Hotels and home renovators want a four-gang toggle switch for the wall beside a door, where the handles and fittings are brushed metal. Each of its four levers controls one lighting circuit, alone or together with a second switch at the far end of a staircase. A lever must click over under one finger and stay there, with no position in between. No fastening may show on the front. The fitter takes the front off with an ordinary screwdriver, connects the wires and puts it back. If a wire comes loose behind the plate, the front must not become live.

The switch is used in dry rooms, touched by hand and wiped with a damp cloth. The maker is a wiring-accessory factory whose moulding tools have no side slides. It will make 100,000 switches a year.

| Subject | Target or limit |
|---|---|
| Front plate | 86 × 86 mm, standing at most 4 mm off the wall |
| Wall box | 86-type, 35 mm deep; two M4 screws at 60 or 60.3 mm, up to 2.5° out of level |
| Body behind the wall's face | at most 27 mm deep, and 50 mm wide between the box's lugs |
| Levers | at least 24 mm between centres; tips 17 to 23 mm out from the plate |
| Force to throw a lever | 2 to 6 N at the tip |
| Pull against the end of travel | 50 N at the tip, no damage |
| Rating | 10 A at 250 V AC, 40,000 operations |
| Open contact gap | at least 3 mm (IEC 60669-1) |
| Live metal to metal that a hand can touch, or metal joined to it | at least 5 mm of air |
| Wires | two of 2.5 mm², each 2.0 mm across, in every terminal |
| Taking off the front | 20 to 50 N |

---

**Four changeovers between two lugs**

The box decides the layout. I have 50 mm of width and 27 mm of depth for four changeover switches with three terminals each. Beside the mechanisms, the terminals don't fit. With levers 29 mm apart, the moving contacts already reach 19.6 mm from the middle, and a 7.6 mm terminal outside each makes 54 mm before any wall. So the terminals go behind the floor of the housing, with wires entering from the back and clamp screws from the side. The depth is then 15.5 mm to the floor's face, 7.4 mm of terminal and 1 mm of plastic: 23.9 mm. The housing is 44 mm wide.

Up the plate, two 23 mm contact blades end to end and a 1.4 mm wall need 24.4 mm between centres. I set the pitch at 27 mm.

**A contact that a slow finger can't hold half open**

The simplest switch has the lever push a sliding contact. It follows the finger, so a slow hand holds it half open and draws an arc. I use a see-saw instead. A sprung plunger in the lever's tail presses on a blade that rocks on two knife edges. The blade stays put while the plunger climbs it, then rolls over at once.

With contacts 9 mm from the pivot and 13° of rock each way, the silver tips part by 2 × 9 × sin 13° = 4.0 mm. The smallest gap across the open way is elsewhere, 3.4 mm from the cradle to the fixed contact. The rim of the common terminal lies nearer, but a 2 mm rib stands between, which makes the way through air about 4 mm.

The spring is 0.4 mm wire, 2.8 mm outside, with 5.5 active coils: about 3.3 N/mm. Pressed 1.4 mm at rest, it gives 4.7 N. The plunger bears 3.0 mm from the knife edges, so the closed contact gets about 4.7 × 3.0 / 9 = 1.6 N before friction. At rest the blade and lever are 25° from square. The side force of 4.7 × tan 25° = 2.2 N acts 14.5 mm from the pivot, and this holds the lever on its stop. At the tip, 18.7 mm out, that is 1.7 N, to which friction adds.

**Metal levers, live blades**

The lever should feel like the door handle, so it is nickel-plated brass. If its metal tail guided the plunger down to 12 mm from the pivot, it would end about 0.5 mm from the live blade. I stop the metal at 4.6 mm and plug in a closed nylon sleeve that holds spring and plunger. The nearest pair is then the blade's raised end and the bush's flange, about 6.2 mm apart.

Each lever turns on a 2 mm cross pin in a bush, which allows only an up-and-down swing. A cone in the bush stops the tail at 12° each way. More tilt thins the bush at its thread relief: 12° leaves 0.82 mm, 17° would leave 0.52 mm, too little for a zinc casting.

**A front without screws**

The collars round the levers could clamp the front plate, as nuts do on a panel switch. But the fixing screws lie behind that plate, so the fitter would undo four collars and mark them. My collars clamp the bushes to a steel support plate in the factory and stay on. The cover's 13 mm holes pass over 12.5 mm collars, and the cover hides the hexagons that tighten them.

A drawn steel cover would still need clips. I bond a flat 0.91 mm stainless sheet to a 2.6 mm polycarbonate frame, which makes an edge of 3.5 mm. Four sprung bars in the frame snap under bent tabs on the support plate. Each bar is 24 × 1.2 × 2.3 mm and gives 0.45 mm at 4.8 N. With 45° barbs and a friction of 0.3, the four need 4 × 4.8 × 1.3 / 0.7 = 36 N. Two notches in the lower edge take the screwdriver.

Between the 1.52 mm support plate and the cover there is 1.08 mm. Wafer-head fixing screws, 1 mm high, fit there. The housing screws have 1.8 mm heads, so they sit in dishes 1.2 mm deep, whose backs also bear on the housing's lid.

The plastic frame would leave the cover unearthed. A phosphor-bronze strap, riveted with the earth terminal, presses on its back with 3.4 N.

**Making 100,000**

- Support plate, cover, see-saws, cradles, fixed contacts and strap are stamped. The cover stays flat, so it can be belt-brushed. See-saws and cradles are silver plated, because current crosses their knife edges.
- Frame, base, lid, sleeves and plungers are moulded. Without slides, the ways to the terminal screws must be open slots, and every rib follows the pull. Base and lid are flame-retardant glass-filled nylon.
- Collars and bushes are die-cast zinc, then threaded M10 × 0.5 and plated.
- Levers and terminals are cold-headed brass. Only the terminal's spigot is annealed for riveting. The barrel has 0.85 mm of wall opposite the screw and must stay hard.
- Contact rivets and all screws are bought.

**Order of assembly**

Contacts and cradles are riveted to their terminals and pressed into the base. The terminal screws are started, the greased see-saws laid in, and the lid put on; its keepers close the cradles' notches. Each lever is pinned into its bush and gets its sleeve, spring and plunger. Tapers grip the spring's ends, so nothing drops out. The earth terminal and strap are riveted to the support plate, and the four lever units are clamped there by their collars. The plate then goes down on the lid, and two screws close the housing and preload the springs. The frame is taped to the cover, which the fitter clips on last.

**Check against the brief**

- Front plate: met, 86 × 86 mm and 3.5 mm off a flat wall.
- Wall box: met. The slots take pitches of 59.2 to 60.8 mm and 3° of tilt.
- Body: met, 23.9 mm deep and 44 mm wide. The earth terminal stands outside that width, but well above the lugs.
- Levers: met, 27 mm between the closest centres, tips 20.4 mm out at both ends of travel.
- Throwing force: to be tested. I estimate 2.5 to 2.8 N greased. Dry, it could pass 6 N and a lever might stay near the middle, so the grease is essential and must be shown to last the 40,000 operations.
- 50 N pull: to be tested. The lever's stem sees 63 MPa. The tail's stop takes about 210 N and the pin 260 N, which puts about 100 MPa on the pin's short bearings in the zinc.
- Rating and 40,000 operations: to be tested.
- Open gap: met, 3.4 mm or more through air.
- Live to touchable metal: met, about 6.2 mm.
- Wires: met. Two make 4.0 mm, and the hole is 4.3 mm. The screw as supplied leaves only 1.95 mm of it open, so the fitter first backs it out by a turn and a half.
- Taking off the front: to be tested; 36 N by calculation.
- Damp cloth: met by the materials it touches, which are stainless steel, nickel plate and polycarbonate.
- Front not live: to be tested. The strap earths it. Overtightened fixing screws can bend the support plate away from the cover by up to about 1 mm, which still leaves 1.3 N.

Some weak spots stay open. The support plate can take a permanent bend above about 0.5 N·m on the fixing screws, so the fitter must be told, and ribs beside the slots must stiffen it before release. A swing of 24° moves the tip's centre by only 8 mm, so the setting is harder to read across a room, which the buyer has yet to judge. The collars' hexagons are level with the cover's back, so one that stands high would lift the cover; they must be cast lower. The round terminals have no key against turning, only their press fit and riveted strips; a torque test must show whether they need a flat.

design.py (build123d, millimetres) builds the pieces and their assembly, and ends with product, the parts list, where each made piece names the folder of its shop programs.

FILE: design.py
"""Four-gang changeover toggle switch, 10 A 250 V, for an 86-type wall box."""
from math import asin, cos, degrees, radians, sin, sqrt, tan

from build123d import *

# Pieces are drawn with x across, y up and z out of the wall, whose face is z = 0.

DRAFT, PLAY, CLEAR, CAST_STOCK, ROOT_R = 0.75, 0.15, 0.3, 0.35, 0.4
GRIP = 0.08  # interference where metal and plastic are pressed together

# Cover, and the frame that clips it on the support plate
PLATE, PLATE_R, PITCH_X, PITCH_Y = 86, 5, 29, 27
COVER_T, COVER_EDGE, COVER_HOLE, FRAME_T = 0.91, 0.4, 13, 2.6
WINDOW_W, WINDOW_R, PRY, PRY_PITCH = 73, 9, (7, 3, 1.2), 66  # two notches in the lower edge take a screwdriver
CLIP_L, CLIP_T, CLIP_SLOT, BARB_L, BARB_H = 24, 1.2, 1, 5, 0.6  # sprung bars with a barb of 45 degrees each way

# Support plate, which lies on the wall, and the strap that earths the cover
SUPPORT_W, SUPPORT_L, SUPPORT_R, SUPPORT_T, BUSH_HOLE = 81, 77, 12, 1.52, 10.2
CATCH_W, CATCH_RISE, CATCH_GAP, CATCH_ROOT = 6, 15, 1.6, 33  # tabs bent off the wall for the barbs
FIX_PITCH, FIX_HOLE = 60, 4.5  # 86-type box, M4 at 60; the slots also take 60.3 of BS 4662
FIX_SLOTS = (5.1, 0), (11, 90)  # length and direction: one for the pitch, one to level the plate by 3 degrees each way
FIX_D, FIX_P, FIX_L, FIX_HEAD = 4, 0.7, 20, (8, 1)  # wafer head screw M4 x 20
SCREW_D, SCREW_L, SCREW_HEAD, SCREW_POINT = 2.2, 9.5, (4.2, 1.8), (0.9, 1.75)  # tapping screw ST 2.2
SCREW_DISH = (6, 6, 1.2)  # the flat's width and length, and its depth
SCREW_HOLE, EARTH_AT = 2.6, (-29, 25)
STRAP_T, STRAP_W, STRAP_FOOT, STRAP_L, STRAP_R, STRAP_FREE = 0.38, 5.5, 3, 16, 1, 6  # free, its tongue rises 6 degrees more

# Collar, and the bush under it
COLLAR_D, COLLAR_H, COLLAR_R, OPENING, OPENING_R = 12.5, 2.2, 1.4, 8.2, 0.35
LIP_T, RELIEF_D, RELIEF_W = 0.7, 10.1, 0.9
HEX_AF = 14  # the collar's foot, behind the cover, takes a 14 mm socket
THREAD_D, THREAD_P, THREAD_MINOR, THREAD_LEAD = 10, 0.5, 9.5, 0.3  # M10 x 0.5, five turns engaged
BUSH_H, BUSH_BORE, BUSH_MOUTH = 4.85, 7.4, 8
NECK_Z, NECK_W, NECK_D = 0.7, 0.6, 9.2  # the bush's thread relief
FLANGE_W, FLANGE_L, FLANGE_R, FLANGE_T = 12, 13, 2, SCREW_DISH[2]
PIN_D, PIN_L, PIN_CHAMFER, PIN_SEAT, PIN_BORE, PIVOT_Z = 2, 9, 0.15, 1.98, 2.1, 3.1  # tight in the lever, free in the bush

# Lever; lengths run from the pivot. The swing block is a closed sleeve, which keeps lever and spring 6 mm from live metal
TILT, LEVER_D, LEVER_L, BALL_D, BALL_BAND = 12, 5, 21.2, 7, 0.9
TAIL_D, TAIL_L, SOCKET_D, SOCKET_FLOOR, LEAD_IN = 6.4, 4.6, 4.8, 1.5, 0.2
BLOCK_D, BLOCK_TIP, BLOCK_FROM, BLOCK_TO, BLOCK_BORE = 5.6, 4.6, 1.6, 12, 3
PLUNGER_D, PLUNGER_L, NOSE_R, NOSE_CONE = 2.85, 7.6, 0.6, 1.4
SPRING_D, SPRING_WIRE, SPRING_COILS, SPRING_FREE, SPRING_SEAT = 2.8, 0.4, 5.5, 6.5, 2.4
WEDGE_L, WEDGE = 0.6, 0.3  # tapers in the block and on the plunger grip the spring's end coils, so that neither drops out

# Contacts and terminals
STRIP_T = 0.91  # brass strip
ROCK, ARM, SEESAW_W, SEESAW_END, EAR_W, EAR_SPAN = 13, 9, 7.6, 2.5, 1.6, 10.2
TROUGH = (2, 8, 1.4)  # it lets the plunger's nose run below the see-saw's pivot
CRADLE_GAP, BEND_R, HORN_H, CORNER_R = 8, STRIP_T, 1.55, 0.5
KNIFE_R, KNIFE_FALL, NOTCH_W, NOTCH_FLARE = 0.25, 35, 1.8, 18  # the ears roll on a knife edge in each notch
CONTACT_Y, LINK_L, LINK_W, LINK_END, LINK_R = 8.4, 8.8, 5, 2.8, 1.5  # over 3 mm from the cradle, as IEC 60669-1 asks
TIP_D, TIP_H, TIP_DOME, TIP_SHANK, TIP_HOLE, TIP_TAIL = 4, 1, 8, 2, 2.1, (3, 0.45)  # 10 A contact rivet
TERMINAL_D, TERMINAL_L, TERMINAL_R = 7.6, 7.4, 0.2
SPIGOT_D, SPIGOT_L, SPIGOT_HOLE, SPIGOT_HEAD = 2.5, 3.1, 2.6, 3.7
WIRE_D, WIRE_OFF, WIRE_DEPTH = 4.3, 0.8, 5.5  # two stranded 2.5 mm2 conductors pass the screw by 1.6
GRUB_D, GRUB_P, GRUB_L, GRUB_DOWN, GRUB_END = 3, 0.5, 6, 5, 5  # ISO 4766 M3, half open as supplied

# Base and lid
BASE_W, BASE_L, BASE_R, BASE_EDGE, FLOOR_Z = 44, 58, 3, 1, -15.5  # fits between the lugs of a 35 deep box
WALL_T, RIM_T, FLOOR_T, DIVIDER_T, RIB_T, RIB_H = 1.7, 1.1, 1.5, 1.4, 1.2, 2
BOSS_D, PILOT_D, PILOT_L, BARRIER_L, BARRIER_T, KEY_L = 5.2, 1.85, 8.5, 11.5, 1, 1.8
TOWER_D, TOWER_END, WEB_W, SEAT_L, ENTRY, GRUB_SLOT, SLOT_FROM = 10.3, 1, 5, 2.5, (5.8, 4.6), 3.6, 3.1
LID_T, GUIDE_W, GUIDE_L, GUIDE_H, POST_D = 1.4, 10.9, 15, 3, 2.4
KEEPER_PITCH, KEEPER_T = 9.4, 1.1

# Levels
FACE_Z = FRAME_T + COVER_T
HEADROOM = FRAME_T - SUPPORT_T  # between support plate and cover
COLLAR_L = FACE_Z + COLLAR_H - SUPPORT_T
RIM_Z = -CLEAR  # the rim stands free, so that the screws clamp plate, lid and bosses
LID_Z = -FLANGE_T
LEDGE_Z = LID_Z - LID_T
LINK_Z = FLOOR_Z + STRIP_T
STRAP_RISE = degrees(asin((HEADROOM - STRAP_T) / STRAP_L))
CATCH_Z = 2 * BARB_H - PLAY  # where the tab's tip meets the barb
CATCH_BEND = SUPPORT_L / 2 - CATCH_Z / tan(radians(CATCH_RISE))

# The see-saw rocks on the knife edges, and rests where the two domes touch
DOME_UP = TIP_DOME - TIP_H + KNIFE_R
DOME_Y = ARM * cos(radians(ROCK)) + DOME_UP * sin(radians(ROCK))
DOME_Z = DOME_UP * cos(radians(ROCK)) - ARM * sin(radians(ROCK))
ROCK_Z = LINK_Z + TIP_H - TIP_DOME + sqrt((2 * TIP_DOME) ** 2 - (DOME_Y - CONTACT_Y) ** 2) - DOME_Z
NOSE_SQUARE = (PIVOT_Z - ROCK_Z) * cos(radians(ROCK)) + TROUGH[2] - KNIFE_R - STRIP_T - NOSE_R
NOSE_NEAR, NOSE_FAR = NOSE_SQUARE / cos(radians(ROCK - TILT)), NOSE_SQUARE / cos(radians(ROCK + TILT))
PLUNGER_BACK = NOSE_FAR + NOSE_R - PLUNGER_L
SPRING_L = PLUNGER_BACK - SPRING_SEAT

# Places
GANGS = [Pos(x * PITCH_X / 2, y * PITCH_Y / 2) for y in (1, -1) for x in (-1, 1)]
OUTWARD = [g * Rot(0, 0, 180 if g.position.X < 0 else 0) for g in GANGS]
CONTACTS = [g * Pos(0, y) for g in OUTWARD for y in (CONTACT_Y, -CONTACT_Y)]
OUTPUTS = [c * Pos(-LINK_L, 0) for c in CONTACTS]
TERMINALS = OUTWARD + OUTPUTS
SCREWS = [Pos(0, y * PITCH_Y / 2) for y in (1, -1)]
FIXINGS = [Pos(x * FIX_PITCH / 2, 0) for x in (-1, 1)]
CATCHES = [Rot(0, 0, a) * Pos(x * PITCH_X / 2, 0) for a in (0, 180) for x in (-1, 1)]
BARBS = [c * Pos(0, SUPPORT_L / 2 + PLAY) for c in CATCHES]
PRIES = [Pos(x * PRY_PITCH / 2, (PRY[1] - PLATE) / 2) for x in (-1, 1)]
UP, DOWN = (Align.CENTER, Align.CENTER, Align.MIN), (Align.CENTER, Align.CENTER, Align.MAX)


def slope(height, angle=DRAFT):
    return height * tan(radians(angle))


def head_height(grip):
    """Of a terminal's spigot, once it is riveted over so much metal."""
    return (SPIGOT_L - grip) * (SPIGOT_D / SPIGOT_HEAD) ** 2


def stop_radius(z):
    """Of the cone in the bush that stops the lever's tail."""
    return TAIL_D / 2 / cos(radians(TILT)) + slope(PIVOT_Z - z, TILT)


def make_outline(corners):
    """A polygon from corners (x, y, radius)."""
    with BuildSketch(mode=Mode.PRIVATE) as outline:
        Polygon(*[(x, y) for x, y, r in corners], align=None)
        for x, y, r in corners:
            if r:
                fillet(outline.vertices().sort_by_distance((x, y, 0))[0], r)
    return outline.sketch


def make_tongue(width, thickness, radius, root, bend, tip):
    """A strip that runs along y from its root and is bent up to its tip."""
    with BuildPart(mode=Mode.PRIVATE) as tongue:
        with BuildSketch(Plane.YZ):
            with BuildLine():
                FilletPolyline((root, 0), (bend, 0), tip, radius=radius + thickness)
                offset(amount=thickness, side=Side.LEFT)
            make_face()
        extrude(amount=width / 2, both=True)
    return tongue.part


def make_dish(width, length, depth):
    """A round or oblong emboss with walls at 45 degrees, hanging from z = 0."""
    with BuildPart(mode=Mode.PRIVATE) as dish:
        with BuildSketch():
            if length > width:
                SlotOverall(length + 2 * depth, width + 2 * depth, rotation=90)
            else:
                Circle(width / 2 + depth)
        extrude(amount=depth, taper=45)
    return Rot(180, 0, 0) * dish.part


def make_cover():
    with BuildPart() as cover:
        with BuildSketch():
            RectangleRounded(PLATE, PLATE, PLATE_R)
        extrude(amount=COVER_T)
        fillet(cover.edges().group_by(Axis.Z)[-1], COVER_EDGE)
        with Locations(*GANGS):
            Hole(COVER_HOLE / 2)
    return cover.part


def make_frame():
    with BuildPart() as frame:
        with BuildSketch():
            RectangleRounded(PLATE, PLATE, PLATE_R)
            RectangleRounded(WINDOW_W, SUPPORT_L + 2 * PLAY, WINDOW_R, mode=Mode.SUBTRACT)
        extrude(amount=FRAME_T)
        with BuildSketch():
            RectangleRounded(SUPPORT_W + 2 * PLAY, SUPPORT_L + 2 * PLAY, SUPPORT_R + PLAY)
        extrude(amount=SUPPORT_T, mode=Mode.SUBTRACT)
        # each clip bar is slotted free of the wall and stands clear of the cover
        with BuildSketch():
            with Locations(*[b * Pos(0, CLIP_T + CLIP_SLOT / 2) for b in BARBS]):
                SlotOverall(CLIP_L, CLIP_SLOT)
        extrude(amount=FRAME_T, mode=Mode.SUBTRACT)
        with Locations(*[b * Pos(0, CLIP_T / 2, FRAME_T) for b in BARBS]):
            Box(CLIP_L, CLIP_T + CLIP_SLOT, CLEAR, align=DOWN, mode=Mode.SUBTRACT)
        with Locations(*[b * Pos(0, 0, BARB_H) for b in BARBS]):
            Box(BARB_L, sqrt(2) * BARB_H, sqrt(2) * BARB_H, rotation=(45, 0, 0))
        with Locations(*PRIES):
            Box(*PRY, align=UP, mode=Mode.SUBTRACT)
    return frame.part


def make_support_plate():
    catch = make_tongue(CATCH_W, SUPPORT_T, SUPPORT_T, CATCH_ROOT, CATCH_BEND, (SUPPORT_L / 2, CATCH_Z))
    dish = make_dish(*SCREW_DISH)
    with BuildPart() as plate:
        with BuildSketch():
            RectangleRounded(SUPPORT_W, SUPPORT_L, SUPPORT_R)
            with Locations(*[c * Pos(0, SUPPORT_L / 2) for c in CATCHES]):
                RectangleRounded(CATCH_W + 2 * CATCH_GAP, SUPPORT_L - 2 * CATCH_ROOT, CORNER_R, mode=Mode.SUBTRACT)
        extrude(amount=SUPPORT_T)
        with Locations(*CATCHES):
            add(catch)
        with Locations(*SCREWS):
            add(dish)
            add(Pos(0, 0, SUPPORT_T) * dish, mode=Mode.SUBTRACT)
        with BuildSketch():
            with Locations(*GANGS):
                Circle(BUSH_HOLE / 2)
            for place, (length, angle) in zip(FIXINGS, FIX_SLOTS):
                with Locations(place):
                    SlotOverall(length, FIX_HOLE, rotation=angle)
            with Locations(*SCREWS):
                Circle(SCREW_HOLE / 2)
            with Locations(EARTH_AT):
                Circle(SPIGOT_HOLE / 2)
        extrude(amount=SUPPORT_T, both=True, mode=Mode.SUBTRACT)
    return plate.part


def make_earth_strap():
    tip = Vector(STRAP_FOOT, 0) + Vector(STRAP_L, 0).rotate(Axis.Z, STRAP_RISE)
    with BuildPart() as strap:
        add(make_tongue(STRAP_W, STRAP_T, STRAP_R, -STRAP_W / 2, STRAP_FOOT, tip))
        ends = strap.faces().sort_by(Axis.Y)
        fillet([e for end in (ends[0], ends[-1]) for e in end.edges().sort_by(SortBy.LENGTH)[:2]], STRAP_R)
        Hole(SPIGOT_HOLE / 2)
    return strap.part


def make_collar(cast=False):
    floor = COLLAR_L - LIP_T
    with BuildPart() as collar:
        Cylinder(COLLAR_D / 2, COLLAR_L, align=UP)
        fillet(collar.edges().sort_by(Axis.Z)[-1], COLLAR_R)
        with BuildSketch(Plane.XY.offset(HEADROOM)):
            RegularPolygon(HEX_AF / 2, 6, major_radius=False, rotation=30)
        extrude(amount=-HEADROOM, taper=2)
        Hole(OPENING / 2)
        fillet(collar.faces().sort_by(Axis.Z)[-1].inner_wires().edges(), OPENING_R)
        if cast:
            Cone(THREAD_MINOR / 2 - 0.15, THREAD_MINOR / 2 - CAST_STOCK, floor, align=UP, mode=Mode.SUBTRACT)
        else:
            Cylinder(THREAD_D / 2, floor, align=UP, mode=Mode.SUBTRACT)
            with Locations((0, 0, floor)):
                Cylinder(RELIEF_D / 2, RELIEF_W, align=DOWN, mode=Mode.SUBTRACT)
    return collar.part


def make_bush(cast=False):
    with BuildPart() as bush:
        with BuildSketch():
            RectangleRounded(FLANGE_W, FLANGE_L, FLANGE_R)
        extrude(amount=-FLANGE_T, taper=2)
        if cast:
            Cone(THREAD_D / 2 + CAST_STOCK, THREAD_D / 2 + CAST_STOCK - slope(BUSH_H, 2), BUSH_H, align=UP)
        else:
            Cylinder(THREAD_D / 2, BUSH_H, align=UP)
            chamfer(bush.edges().sort_by(Axis.Z)[-1], THREAD_LEAD)
            with BuildSketch(Plane.XY.offset(NECK_Z)):
                Circle(THREAD_D)
                Circle(NECK_D / 2, mode=Mode.SUBTRACT)
            extrude(amount=NECK_W, mode=Mode.SUBTRACT)
        with Locations((0, 0, PIVOT_Z)):
            Cone(BUSH_BORE / 2, BUSH_MOUTH / 2, BUSH_H - PIVOT_Z, align=UP, mode=Mode.SUBTRACT)
            Cone(BUSH_BORE / 2 + slope(PIVOT_Z, 2), BUSH_BORE / 2, PIVOT_Z, align=DOWN, mode=Mode.SUBTRACT)
            Cone(stop_radius(LID_Z), stop_radius(PIVOT_Z), PIVOT_Z - LID_Z, align=DOWN, mode=Mode.SUBTRACT)
            if not cast:
                Cylinder(PIN_BORE / 2, FLANGE_W, rotation=(0, 90, 0), mode=Mode.SUBTRACT)
    return bush.part


def make_lever():
    with BuildPart() as lever:
        with BuildSketch(Plane.XZ):
            with Locations((0, BALL_BAND / 2)):
                SlotCenterToCenter(BALL_BAND, BALL_D, rotation=90)
            with Locations((0, LEVER_L / 2)):
                SlotOverall(LEVER_L, LEVER_D, rotation=90)
            Rectangle(TAIL_D, TAIL_L, align=(Align.CENTER, Align.MAX))
            split(bisect_by=Plane.YZ)
        revolve(axis=Axis.Z)
        chamfer(lever.edges().sort_by(Axis.Z)[0], LEAD_IN)
        with Locations((0, 0, -SOCKET_FLOOR)):
            Cylinder(SOCKET_D / 2, TAIL_L, align=DOWN, mode=Mode.SUBTRACT)
        Cylinder(PIN_SEAT / 2, 2 * BALL_D, rotation=(0, 90, 0), mode=Mode.SUBTRACT)
    return lever.part


def make_swing_block():
    """Plugged into the lever's tail, where the spring keeps it seated; the plunger runs in its one bore."""
    with BuildPart() as block:
        with Locations((0, 0, -TAIL_L)):
            Cylinder((SOCKET_D + GRIP) / 2, TAIL_L - BLOCK_FROM, align=UP)
            Cone(BLOCK_TIP / 2, BLOCK_D / 2, BLOCK_TO - TAIL_L, align=DOWN)
        chamfer(block.edges().sort_by(Axis.Z)[-1], LEAD_IN)
        with Locations((0, 0, -SPRING_SEAT - WEDGE_L)):
            Cone(BLOCK_BORE / 2, (SPRING_D - GRIP) / 2, WEDGE_L, align=UP, mode=Mode.SUBTRACT)
            Cylinder(BLOCK_BORE / 2, BLOCK_TO, align=DOWN, mode=Mode.SUBTRACT)
    return block.part


def make_plunger():
    shank = PLUNGER_L - NOSE_R - NOSE_CONE
    front, pip = PLUNGER_D / 2 - slope(shank, 0.5), (SPRING_D + GRIP) / 2 - SPRING_WIRE
    with BuildPart() as plunger:
        Cone(front, PLUNGER_D / 2, shank, align=DOWN)
        chamfer(plunger.edges().sort_by(Axis.Z)[-1], LEAD_IN)
        Cone(pip, pip - WEDGE / 2, WEDGE_L, align=UP)
        with Locations((0, 0, NOSE_R - PLUNGER_L)):
            Cone(NOSE_R, front, NOSE_CONE, align=UP)
            Sphere(NOSE_R)
    return plunger.part


def make_spring():
    with BuildPart() as spring:
        Cylinder(SPRING_D / 2, SPRING_L, align=UP)
        Hole(SPRING_D / 2 - SPRING_WIRE)
    return spring.part


def seesaw_outline():
    """Corners as (x, y, radius): a tapered blade with an ear on each side."""
    quarter = [(EAR_SPAN / 2, EAR_W / 2, CORNER_R), (SEESAW_W / 2, EAR_W / 2, 0.2), (SEESAW_W / 2, TROUGH[1] / 2, 2),
               (SEESAW_END, ARM + SEESAW_END, 2)]
    half = quarter + [(-x, y, r) for x, y, r in reversed(quarter)]
    return half + [(-x, -y, r) for x, y, r in half]


def make_seesaw():
    trough = make_dish(*TROUGH)
    with BuildPart() as seesaw:
        with BuildSketch():
            add(make_outline(seesaw_outline()))
        extrude(amount=STRIP_T)
        add(trough)
        add(Pos(0, 0, STRIP_T) * trough, mode=Mode.SUBTRACT)
        with GridLocations(0, 2 * ARM, 1, 2):
            Hole(TIP_HOLE / 2)
    return seesaw.part


def cheek_outline():
    """Half of a cheek's end as (y, height over the pivot, radius): the knife edge, the notch for the ear, and a horn."""
    crest = KNIFE_R / cos(radians(KNIFE_FALL))
    return [(0, crest, KNIFE_R), (NOTCH_W / 2, crest - slope(NOTCH_W / 2, KNIFE_FALL), 0.2), (NOTCH_W / 2, KNIFE_R, 0),
            (NOTCH_W / 2 + slope(HORN_H - KNIFE_R, NOTCH_FLARE), HORN_H, 0.3), (LINK_W / 2, HORN_H, 0.3)]


def make_cradle():
    knife_z = ROCK_Z - FLOOR_Z
    half = [(y, knife_z + z, r) for y, z, r in cheek_outline()] + [(LINK_W / 2, 0, 0)]
    with BuildPart() as cradle:
        with BuildSketch(Plane.YZ):
            add(make_outline([(-y, z, r) for y, z, r in half[1:]] + half[::-1]))
        extrude(amount=CRADLE_GAP / 2 + STRIP_T, both=True)
        fillet(cradle.edges().filter_by(Axis.Y).group_by(Axis.Z)[0], BEND_R + STRIP_T)
        with BuildSketch(Plane.XZ):
            with Locations((0, STRIP_T)):
                RectangleRounded(CRADLE_GAP, 2 * knife_z, BEND_R, align=(Align.CENTER, Align.MIN))
        extrude(amount=LINK_W, both=True, mode=Mode.SUBTRACT)
        Hole(SPIGOT_HOLE / 2)
    return cradle.part


def make_fixed_contact():
    with BuildPart() as contact:
        with BuildSketch():
            with Locations((-LINK_L / 2, 0)):
                RectangleRounded(LINK_L + 2 * LINK_END, LINK_W, LINK_R)
        extrude(amount=STRIP_T)
        Hole(TIP_HOLE / 2)
        with Locations((-LINK_L, 0)):
            Hole(SPIGOT_HOLE / 2)
    return contact.part


def make_contact_rivet():
    """Bought; drawn with its shank headed over."""
    with BuildPart() as rivet:
        Cylinder(TIP_D / 2, TIP_H, align=UP)
        with Locations((0, 0, TIP_H - TIP_DOME)):
            Sphere(TIP_DOME, mode=Mode.INTERSECT)
        Cylinder(TIP_SHANK / 2, STRIP_T, align=DOWN)
        with Locations((0, 0, -STRIP_T)):
            Cylinder(TIP_TAIL[0] / 2, TIP_TAIL[1], align=DOWN)
    return rivet.part


def make_terminal(grip=STRIP_T):
    with BuildPart() as terminal:
        Cylinder(TERMINAL_D / 2, TERMINAL_L, align=DOWN)
        fillet(terminal.edges().filter_by(GeomType.CIRCLE), TERMINAL_R)
        Cylinder(SPIGOT_D / 2, grip, align=UP)
        if grip < SPIGOT_L:
            with Locations((0, 0, grip)):
                Cylinder(SPIGOT_HEAD / 2, head_height(grip), align=UP)
        with Locations((-WIRE_OFF, 0, WIRE_DEPTH - TERMINAL_L)):
            Cylinder(WIRE_D / 2, WIRE_DEPTH, align=DOWN, mode=Mode.SUBTRACT)
            Cone(WIRE_D / 2, 0, slope(WIRE_D / 2, 31), align=UP, mode=Mode.SUBTRACT)  # drill point
        with Locations((-WIRE_OFF, 0, -GRUB_DOWN)):
            Cylinder(GRUB_D / 2, TERMINAL_D, rotation=(0, 90, 0), align=UP, mode=Mode.SUBTRACT)
    return terminal.part


def make_pocket():
    """The room for one terminal in the base, which is pressed down to its floor; the screw slot lets the seat give."""
    seat, lead = (TERMINAL_D - GRIP) / 2, TERMINAL_L - SEAT_L
    with BuildPart(mode=Mode.PRIVATE) as pocket:
        Cylinder(seat, TERMINAL_L, align=DOWN)
        Cone(seat, seat + slope(lead, 0.5), lead, align=DOWN)
    return pocket.part

def make_base():
    depth, tower_h = RIM_Z - FLOOR_Z, TERMINAL_L + TOWER_END
    chamber_x = BASE_W / 2 - WALL_T - PITCH_X / 2
    floor, pocket = Plane.XY.offset(FLOOR_Z), make_pocket()
    with BuildPart() as base:
        # shell, with a ledge for the lid
        with BuildSketch(Plane.XY.offset(RIM_Z)):
            RectangleRounded(BASE_W, BASE_L, BASE_R)
        extrude(amount=-depth - FLOOR_T, taper=DRAFT)
        fillet(base.edges().group_by(Axis.Z)[0], BASE_EDGE)
        for wall, down in ((RIM_T, RIM_Z - LEDGE_Z), (WALL_T, depth)):
            with BuildSketch(Plane.XY.offset(RIM_Z)):
                RectangleRounded(BASE_W - 2 * wall, BASE_L - 2 * wall, BASE_R - wall)
            extrude(amount=-down, taper=DRAFT, mode=Mode.SUBTRACT)
        fillet(base.faces().filter_by(Plane.XY).sort_by(Axis.Z)[1].edges(), ROOT_R)
        # walls between the gangs, with two screw bosses
        with BuildSketch(floor):
            Rectangle(BASE_W - WALL_T, DIVIDER_T)
            Rectangle(DIVIDER_T, BASE_L - WALL_T)
            with Locations(*SCREWS):
                Circle(BOSS_D / 2)
        extrude(amount=LEDGE_Z - FLOOR_Z, taper=DRAFT)
        # ribs that locate contacts and cradles and lengthen the creepage paths
        with BuildSketch(floor):
            with Locations(*[g * Pos(chamber_x, 0) for g in OUTWARD]):
                with GridLocations(0, 2 * (CONTACT_Y - PLAY) - LINK_W - BARRIER_T, 1, 2):
                    Rectangle(BARRIER_L, BARRIER_T, align=(Align.MAX, Align.CENTER))
                with GridLocations(0, CONTACT_Y, 1, 2):
                    Rectangle(KEY_L, CONTACT_Y - LINK_W - 2 * PLAY, align=(Align.MAX, Align.CENTER))
        extrude(amount=RIB_H)
        # terminal towers, the middle pairs joined by webs: wire entry from behind, screw slot to the side
        with BuildSketch(floor):
            with GridLocations(PITCH_X - 2 * LINK_L, 0, 2, 1):
                Rectangle(WEB_W, WEB_W)
        extrude(amount=-tower_h, taper=DRAFT)
        with Locations(*[t * Pos(0, 0, FLOOR_Z) for t in TERMINALS]):
            Cone(TOWER_D / 2 - slope(tower_h), TOWER_D / 2, tower_h, align=DOWN)
            add(pocket, mode=Mode.SUBTRACT)
            with Locations((-WIRE_OFF, 0, -tower_h)):
                Cone(ENTRY[0] / 2, ENTRY[1] / 2, TOWER_END, align=UP, mode=Mode.SUBTRACT)
        with BuildPart(mode=Mode.PRIVATE) as slot:
            with BuildSketch(Plane.YZ.offset(SLOT_FROM)):
                with Locations((0, -GRUB_DOWN)):
                    Circle(GRUB_SLOT / 2)
                    Trapezoid(GRUB_SLOT + 2 * slope(tower_h, 3), tower_h, 87, align=(Align.CENTER, Align.MAX))
            extrude(amount=TOWER_D / 2 - SLOT_FROM + PLAY)
        with Locations(*[t * Pos(0, 0, FLOOR_Z) for t in TERMINALS]):
            add(slot.part, mode=Mode.SUBTRACT)
        # seats for the tails of the contact rivets, and pilots for the housing screws
        with Locations(*[c * Pos(0, 0, FLOOR_Z) for c in CONTACTS]):
            Hole(TIP_TAIL[0] / 2 + CLEAR, TIP_TAIL[1] + CLEAR)
        with BuildSketch(Plane.XY.offset(LEDGE_Z)):
            with Locations(*SCREWS):
                Circle(PILOT_D / 2)
        extrude(amount=-PILOT_L, taper=DRAFT, mode=Mode.SUBTRACT)
    return base.part


def make_lid():
    inset = RIM_T + PLAY
    under = Plane.XY.offset(LEDGE_Z)
    with BuildPart() as lid:
        with BuildSketch(under):
            RectangleRounded(BASE_W - 2 * inset, BASE_L - 2 * inset, BASE_R - inset)
        extrude(amount=LID_T)
        # keys for the flats of the bushes
        with BuildSketch(Plane.XY.offset(LID_Z)):
            with Locations(*[g * Pos(-(FLANGE_W + RIB_T) / 2 - PLAY, 0) for g in OUTWARD]):
                Rectangle(RIB_T, FLANGE_L - 2 * FLANGE_R)
        extrude(amount=FLANGE_T - CLEAR, taper=DRAFT)
        # shrouds round the swing blocks
        with BuildSketch(under):
            with Locations(*GANGS):
                RectangleRounded(GUIDE_W, GUIDE_L, RIB_T)
        extrude(amount=-GUIDE_H, taper=DRAFT)
        # keepers that bear on the cradles' horns and close their notches
        with BuildSketch(Plane.XY.offset(LEDGE_Z - GUIDE_H)):
            with Locations(*GANGS):
                with GridLocations(KEEPER_PITCH, 0, 2, 1):
                    Rectangle(KEEPER_T, LINK_W)
        extrude(amount=ROCK_Z + HORN_H - LEDGE_Z + GUIDE_H, taper=DRAFT)
        # posts that bear on the outgoing terminals, against the push of the wires
        with BuildSketch(under):
            with Locations(*OUTPUTS):
                Circle(POST_D / 2)
        extrude(amount=LINK_Z + head_height(STRIP_T) - LEDGE_Z, taper=DRAFT)
        # slots in which the levers swing
        with BuildPart(mode=Mode.PRIVATE) as slot:
            for z in (LID_Z, LEDGE_Z - GUIDE_H):
                with BuildSketch(Plane.XY.offset(z)):
                    Rectangle(BUSH_BORE + 2 * slope(LID_Z - z), 2 * (stop_radius(z) + CLEAR))
            loft()
        with Locations(*GANGS):
            add(slot.part, mode=Mode.SUBTRACT)
        with Locations(*SCREWS):
            Hole(SCREW_HOLE / 2)
    return lid.part


def make_pivot_pin():
    with BuildPart() as pin:
        Cylinder(PIN_D / 2, PIN_L, align=UP)
        chamfer(pin.edges().filter_by(GeomType.CIRCLE), PIN_CHAMFER)
    return pin.part


def make_terminal_screw():
    with BuildPart() as screw:
        Cylinder(GRUB_D / 2, GRUB_L, align=DOWN)
        chamfer(screw.edges().sort_by(Axis.Z)[0], 0.4)
        Box(0.4, GRUB_D, 1, align=DOWN, mode=Mode.SUBTRACT)
    return screw.part


def make_pan_screw(d, length, head_d, head_h, point=(0.4, 0.4)):
    with BuildPart() as screw:
        Cylinder(head_d / 2, head_h, align=UP)
        fillet(screw.edges().sort_by(Axis.Z)[-1], head_h / 2)
        Cylinder(d / 2, length - point[1], align=DOWN)
        with Locations((0, 0, -length)):
            Cone(d / 2 - point[0], d / 2, point[1], align=UP)
        with Locations(*[Pos(0, 0, head_h) * Rot(0, 0, a) for a in (0, 90)]):
            Box(0.8 * d, d / 5, 0.4 * d, align=DOWN, mode=Mode.SUBTRACT)
    return screw.part


if __name__ == "__main__":
    wall = Pos(0, 0, PLATE / 2) * Rot(90, 0, 0)

    def at(z, places=(Pos(),)):
        return [wall * p * Pos(0, 0, z) for p in places]

    levers = [p * Rot(TILT, 0, 0) for p in at(PIVOT_Z, GANGS)]
    rockers = [p * Rot(-ROCK, 0, 0) for p in at(ROCK_Z, GANGS)]
    earth = at(0, [Pos(*EARTH_AT) * Rot(0, 0, 90)])[0]
    terminals = at(FLOOR_Z, TERMINALS)
    grub = Pos(GRUB_END, 0, -GRUB_DOWN) * Rot(0, 90, 0)
    moving_tips = [p * Pos(0, y, KNIFE_R) * Rot(180, 0, 0) for p in rockers for y in (ARM, -ARM)]

    collar, bush, lever, pin = make_collar(), make_bush(), make_lever(), make_pivot_pin()
    block, spring, plunger, seesaw = make_swing_block(), make_spring(), make_plunger(), make_seesaw()
    cradle, contact, rivet = make_cradle(), make_fixed_contact(), make_contact_rivet()
    terminal, terminal_screw = make_terminal(), make_terminal_screw()
    housing_screw = make_pan_screw(SCREW_D, SCREW_L, *SCREW_HEAD, SCREW_POINT)
    fixing_screw = make_pan_screw(FIX_D, FIX_L, *FIX_HEAD)

    assembly = Compound(children=[
        wall * make_support_plate(),  # Support plate-1
        wall * Pos(0, 0, FRAME_T) * make_cover(),  # Cover-1
        wall * make_frame(),  # Frame-1
        wall * make_base(),  # Base-1
        wall * make_lid(),  # Lid-1
        *[p * collar for p in at(SUPPORT_T, GANGS)],  # Collar
        *[p * bush for p in at(0, GANGS)],  # Bush
        *[p * lever for p in levers],  # Lever
        *[p * Pos(-PIN_L / 2, 0) * Rot(0, 90, 0) * pin for p in levers],  # Pivot pin
        *[p * block for p in levers],  # Swing block
        *[p * Pos(0, 0, -PLUNGER_BACK) * spring for p in levers],  # Spring
        *[p * Pos(0, 0, -PLUNGER_BACK) * plunger for p in levers],  # Plunger
        *[p * Pos(0, 0, KNIFE_R) * seesaw for p in rockers],  # See-saw contact
        *[p * cradle for p in at(FLOOR_Z, GANGS)],  # Cradle
        *[p * contact for p in at(FLOOR_Z, CONTACTS)],  # Fixed contact
        *[p * rivet for p in at(LINK_Z, CONTACTS) + moving_tips],  # Contact rivet
        *[p * terminal for p in terminals],  # Terminal
        earth * make_terminal(SUPPORT_T + STRAP_T),  # Earth terminal-1
        earth * Pos(0, 0, SUPPORT_T) * Rot(0, 0, 90) * make_earth_strap(),  # Earth strap-1
        *[p * grub * terminal_screw for p in terminals + [earth]],  # Terminal screw
        *[p * housing_screw for p in at(SUPPORT_T - SCREW_DISH[2], SCREWS)],  # Housing screw
        *[p * fixing_screw for p in at(SUPPORT_T, FIXINGS)],  # Fixing screw
    ])

    def names(piece, *numbers):
        return [f"{piece}-{n}" for n in numbers]

    def point(place, z=0):
        return list((place * Pos(0, 0, z)).position)

    def made(folder, material, finish, **more):
        return {"folder": folder, "material": material, "finish": finish, **more}

    def thread(male, d, pitch, start, end):
        return [{"male": male, "d": d, "pitch": pitch, "from": start, "to": end}]

    def put(copies, way, travel):
        return {"put": copies, "from": list(way), "travel": travel}

    front, back, right = Vector(0, -1, 0), Vector(0, 1, 0), Vector(1, 0, 0)
    along = levers[0].z_axis.direction
    four = (1, 2, 3, 4)
    terminal_thread = thread(False, GRUB_D, GRUB_P, [TERMINAL_D / 2, 0, -GRUB_DOWN], [WIRE_D / 2 - WIRE_OFF, 0, -GRUB_DOWN])
    links = names("Cradle", *four) + names("Fixed contact", *range(1, 9))
    carriers = links[4:] + names("See-saw contact", *sorted(2 * four))
    closed = [2 * n - (n + 1) % 2 for n in four]  # each gang's upper fixed contact, then its lower
    opened = [2 * n - n % 2 for n in four]
    screwed_from = {way: [f"Terminal screw-{n}" for n, t in enumerate(TERMINALS, 1) if t.position.X * way > 0] for way in (1, -1)}

    def way_out(z, way=1):
        """Straight off its seat, then along the tilted levers."""
        return [list(front * z * way), list(along * 25 * way)]

    def flick(n, way):
        """The plunger climbs the see-saw until it is just past centre; the see-saw snaps over and throws the lever home."""
        return [{"move": {f"toggle {n}": TILT + way}, "seconds": 0.4},
                {"move": {f"rock {n}": ROCK * (1 + way)}, "seconds": 0.15},
                {"move": {f"toggle {n}": TILT * (1 + way)}, "seconds": 0.2}]

    product = {
        "name": "Four-gang toggle wall switch",
        "yearly": 100000,
        "pieces": {
            "Support plate": made("support_plate", "structural steel S355", "zinc steel"),
            "Cover": made("cover", "stainless steel 304", "brushed stainless steel"),
            "Frame": made("frame", "PC V0", "#a4a5a3 plastic"),  # bonded to the cover with acrylic transfer tape
            "Base": made("base", "PA6-GF30 V0", "dark grey plastic"),
            "Lid": made("lid", "PA6-GF30 V0", "dark grey plastic"),
            # the collars clamp the bushes in the support plate, at 1.5 Nm, and stay on; the cover passes over them
            "Collar": made("collar", "zinc", "nickel",
                           threads=thread(False, THREAD_D, THREAD_P, [0, 0, 0], [0, 0, COLLAR_L - LIP_T - RELIEF_W])),
            "Bush": made("bush", "zinc", "nickel",
                         threads=thread(True, THREAD_D, THREAD_P, [0, 0, BUSH_H], [0, 0, NECK_Z + NECK_W])),
            "Lever": made("lever", "brass C260", "nickel"),
            # a knurl raises the pin's middle to 2.05; it is drawn plain
            "Pivot pin": made("pivot_pin", "stainless steel 304", "stainless steel"),
            "Swing block": made("swing_block", "PA6 V0", "black plastic"),
            "Spring": made("spring", "spring steel", "blackened steel"),  # phosphated and oiled
            "Plunger": made("plunger", "PA6 V0", "white plastic"),  # plunger, trough and notches carry contact grease
            "See-saw contact": made("seesaw", "brass C260", "silver"),
            "Cradle": made("cradle", "brass C260", "silver"),
            "Fixed contact": made("fixed_contact", "brass C260", "brass"),
            "Terminal": made("terminal", "brass C260", "brass", set=True, threads=terminal_thread),
            "Earth terminal": made("earth_terminal", "brass C260", "brass", set=True, threads=terminal_thread),
            "Earth strap": made("earth_strap", "phosphor bronze", "tin", flexible=True),
            # a silver-nickel face on a copper body, drawn as one piece
            "Contact rivet": {"bought": "silver contact rivet 4 x 1, shank 2 x 2, 10 A", "material": "copper", "finish": "silver", "grams": 0.16, "set": True},
            "Terminal screw": {"bought": "slotted set screw ISO 4766 M3 x 6", "material": "steel", "finish": "zinc steel", "grams": 0.25,
                               "threads": thread(True, GRUB_D, GRUB_P, [0, 0, 0], [0, 0, -GRUB_L])},
            "Housing screw": {"bought": "TAPPING 2.2x9.5"},
            "Fixing screw": {"bought": "wafer head screw M4 x 20, head 8 x 1, cross recess", "material": "steel", "finish": "zinc steel", "grams": 1.9,
                             "threads": thread(True, FIX_D, FIX_P, [0, 0, 0], [0, 0, -FIX_L])},
        },
        "bodies": {
            "housing": ["Support plate-1"],
            **{f"lever {n}": [f"Lever-{n}", f"Pivot pin-{n}", f"Swing block-{n}"] for n in four},
            **{f"plunger {n}": [f"Plunger-{n}"] for n in four},
            **{f"see-saw {n}": [f"See-saw contact-{n}", *names("Contact rivet", 7 + 2 * n, 8 + 2 * n)] for n in four},
        },
        "joins": [
            ["Frame-1", "Cover-1", "glue"],
            ["Frame-1", "Support plate-1", "snap"],
            *[[f"Terminal-{n}", "Base-1", "press"] for n in range(1, 13)],
            *[["Earth terminal-1", sheet, "stake"] for sheet in ("Support plate-1", "Earth strap-1")],
            *[[f"Terminal-{n}", link, "stake"] for n, link in enumerate(links, 1)],
            *[[f"Contact rivet-{n}", carrier, "stake"] for n, carrier in enumerate(carriers, 1)],
            *[[f"{piece}-{n}", f"Lever-{n}", "press"] for piece in ("Pivot pin", "Swing block") for n in four],
        ],
        # The sprung plunger presses the see-saw on one contact and holds the lever on its stop, past centre.
        # Once its nose has passed the knife edges, the see-saw snaps over.
        "joints": [joint for n, pivot, rocker in zip(four, levers, rockers) for joint in (
            {"name": f"toggle {n}", "type": "hinge", "on": "housing", "moves": f"lever {n}", "at": point(pivot), "axis": [-1, 0, 0], "range": [0, 2 * TILT],
             "holds_by": [f"Plunger-{n}", f"See-saw contact-{n}"]},
            {"name": f"plunge {n}", "type": "slide", "on": f"lever {n}", "moves": f"plunger {n}", "at": point(pivot, -PLUNGER_BACK),
             "axis": list(along), "range": [0, NOSE_FAR - NOSE_NEAR]},
            {"name": f"rock {n}", "type": "hinge", "on": "housing", "moves": f"see-saw {n}", "at": point(rocker), "axis": [1, 0, 0], "range": [0, 2 * ROCK],
             "holds_by": [f"Plunger-{n}", f"See-saw contact-{n}"]})],
        "stops": [stop for n in four for stop in (
            {"joint": f"toggle {n}", "at": 0, "between": [f"Lever-{n}", f"Bush-{n}"]},
            {"joint": f"toggle {n}", "at": 2 * TILT, "between": [f"Lever-{n}", f"Bush-{n}"]},
            {"joint": f"rock {n}", "at": 0, "between": names("Contact rivet", 7 + 2 * n, closed[n - 1])},
            {"joint": f"rock {n}", "at": 2 * ROCK, "between": names("Contact rivet", 8 + 2 * n, opened[n - 1])})],
        "followers": [{"joint": f"plunge {n}", "between": [f"Plunger-{n}", f"See-saw contact-{n}"], "toward": -1} for n in four],
        "springs": [{"copy": f"Spring-{n}", "from": [f"lever {n}", point(p, -SPRING_SEAT)], "to": [f"plunger {n}", point(p, -PLUNGER_BACK)]} for n, p in zip(four, levers)],
        "order": [
            *[{"group": f"terminal set {n}", "steps": [
                {"put": [link]}, *([put([f"Contact rivet-{n - 4}"], front, 5)] if n > 4 else []), put([f"Terminal-{n}"], back, 5)]}
              for n, link in enumerate(links, 1)],
            *[{"group": f"see-saw set {n}", "steps": [
                {"put": [f"See-saw contact-{n}"]}, put(names("Contact rivet", 7 + 2 * n, 8 + 2 * n), -rockers[0].z_axis.direction, 5)]} for n in four],
            *[{"group": f"lever unit {n}", "steps": [
                {"put": [f"Bush-{n}"]}, put([f"Lever-{n}"], along, 15), put([f"Pivot pin-{n}"], right, 12),
                *[put([f"{piece}-{n}"], -along, 12) for piece in ("Swing block", "Spring", "Plunger")]]} for n in four],
            {"group": "support", "steps": [
                {"put": ["Support plate-1"]}, put(["Earth strap-1"], front, 5), put(["Earth terminal-1"], back, 5), put(["Terminal screw-13"], (0, 0, 1), 8),
                *[{"put": [f"@lever unit {n}"], "path": way_out(BUSH_H, -1)} for n in four], {"put": names("Collar", *four), "path": way_out(4)}]},
            {"group": "front", "steps": [{"put": ["Cover-1"]}, put(["Frame-1"], back, 5)]},
            {"put": ["Base-1"]},
            *[put([f"@terminal set {n}"], front, 30) for n in range(1, 13)],
            *[put(screws, right * way, 20) for way, screws in screwed_from.items()],
            *[put([f"@see-saw set {n}"], front, 20) for n in four],
            put(["Lid-1"], front, 20),
            put(["@support"], along, 20),  # pressing it home preloads the springs
            put(names("Housing screw", 1, 2), front, 15),
            # the fitter does the last two steps at the wall
            put(names("Fixing screw", 1, 2), front, 25),
            {"put": ["@front"], "path": way_out(4)},
        ],
        "show": [step for way in (1, -1) for n in four for step in flick(n, way)],
        "stands": False,
        "mounted": ["Support plate-1", *names("Fixing screw", 1, 2)],
        # the watts are the load that one gang switches, behind the circuit's own breaker; it takes none itself
        "spec": {"volts": 250, "watts": 2500, "ip": 20, "size": [PLATE, None, PLATE],
                 "mates": [["Support plate-1", f"holes {FIX_PITCH}"]],
                 "loads": [{"on": "Lever-1", "newtons": 50, "way": [0, 0, -1], "at": point(levers[0], LEVER_L - LEVER_D / 2)}]},
    }
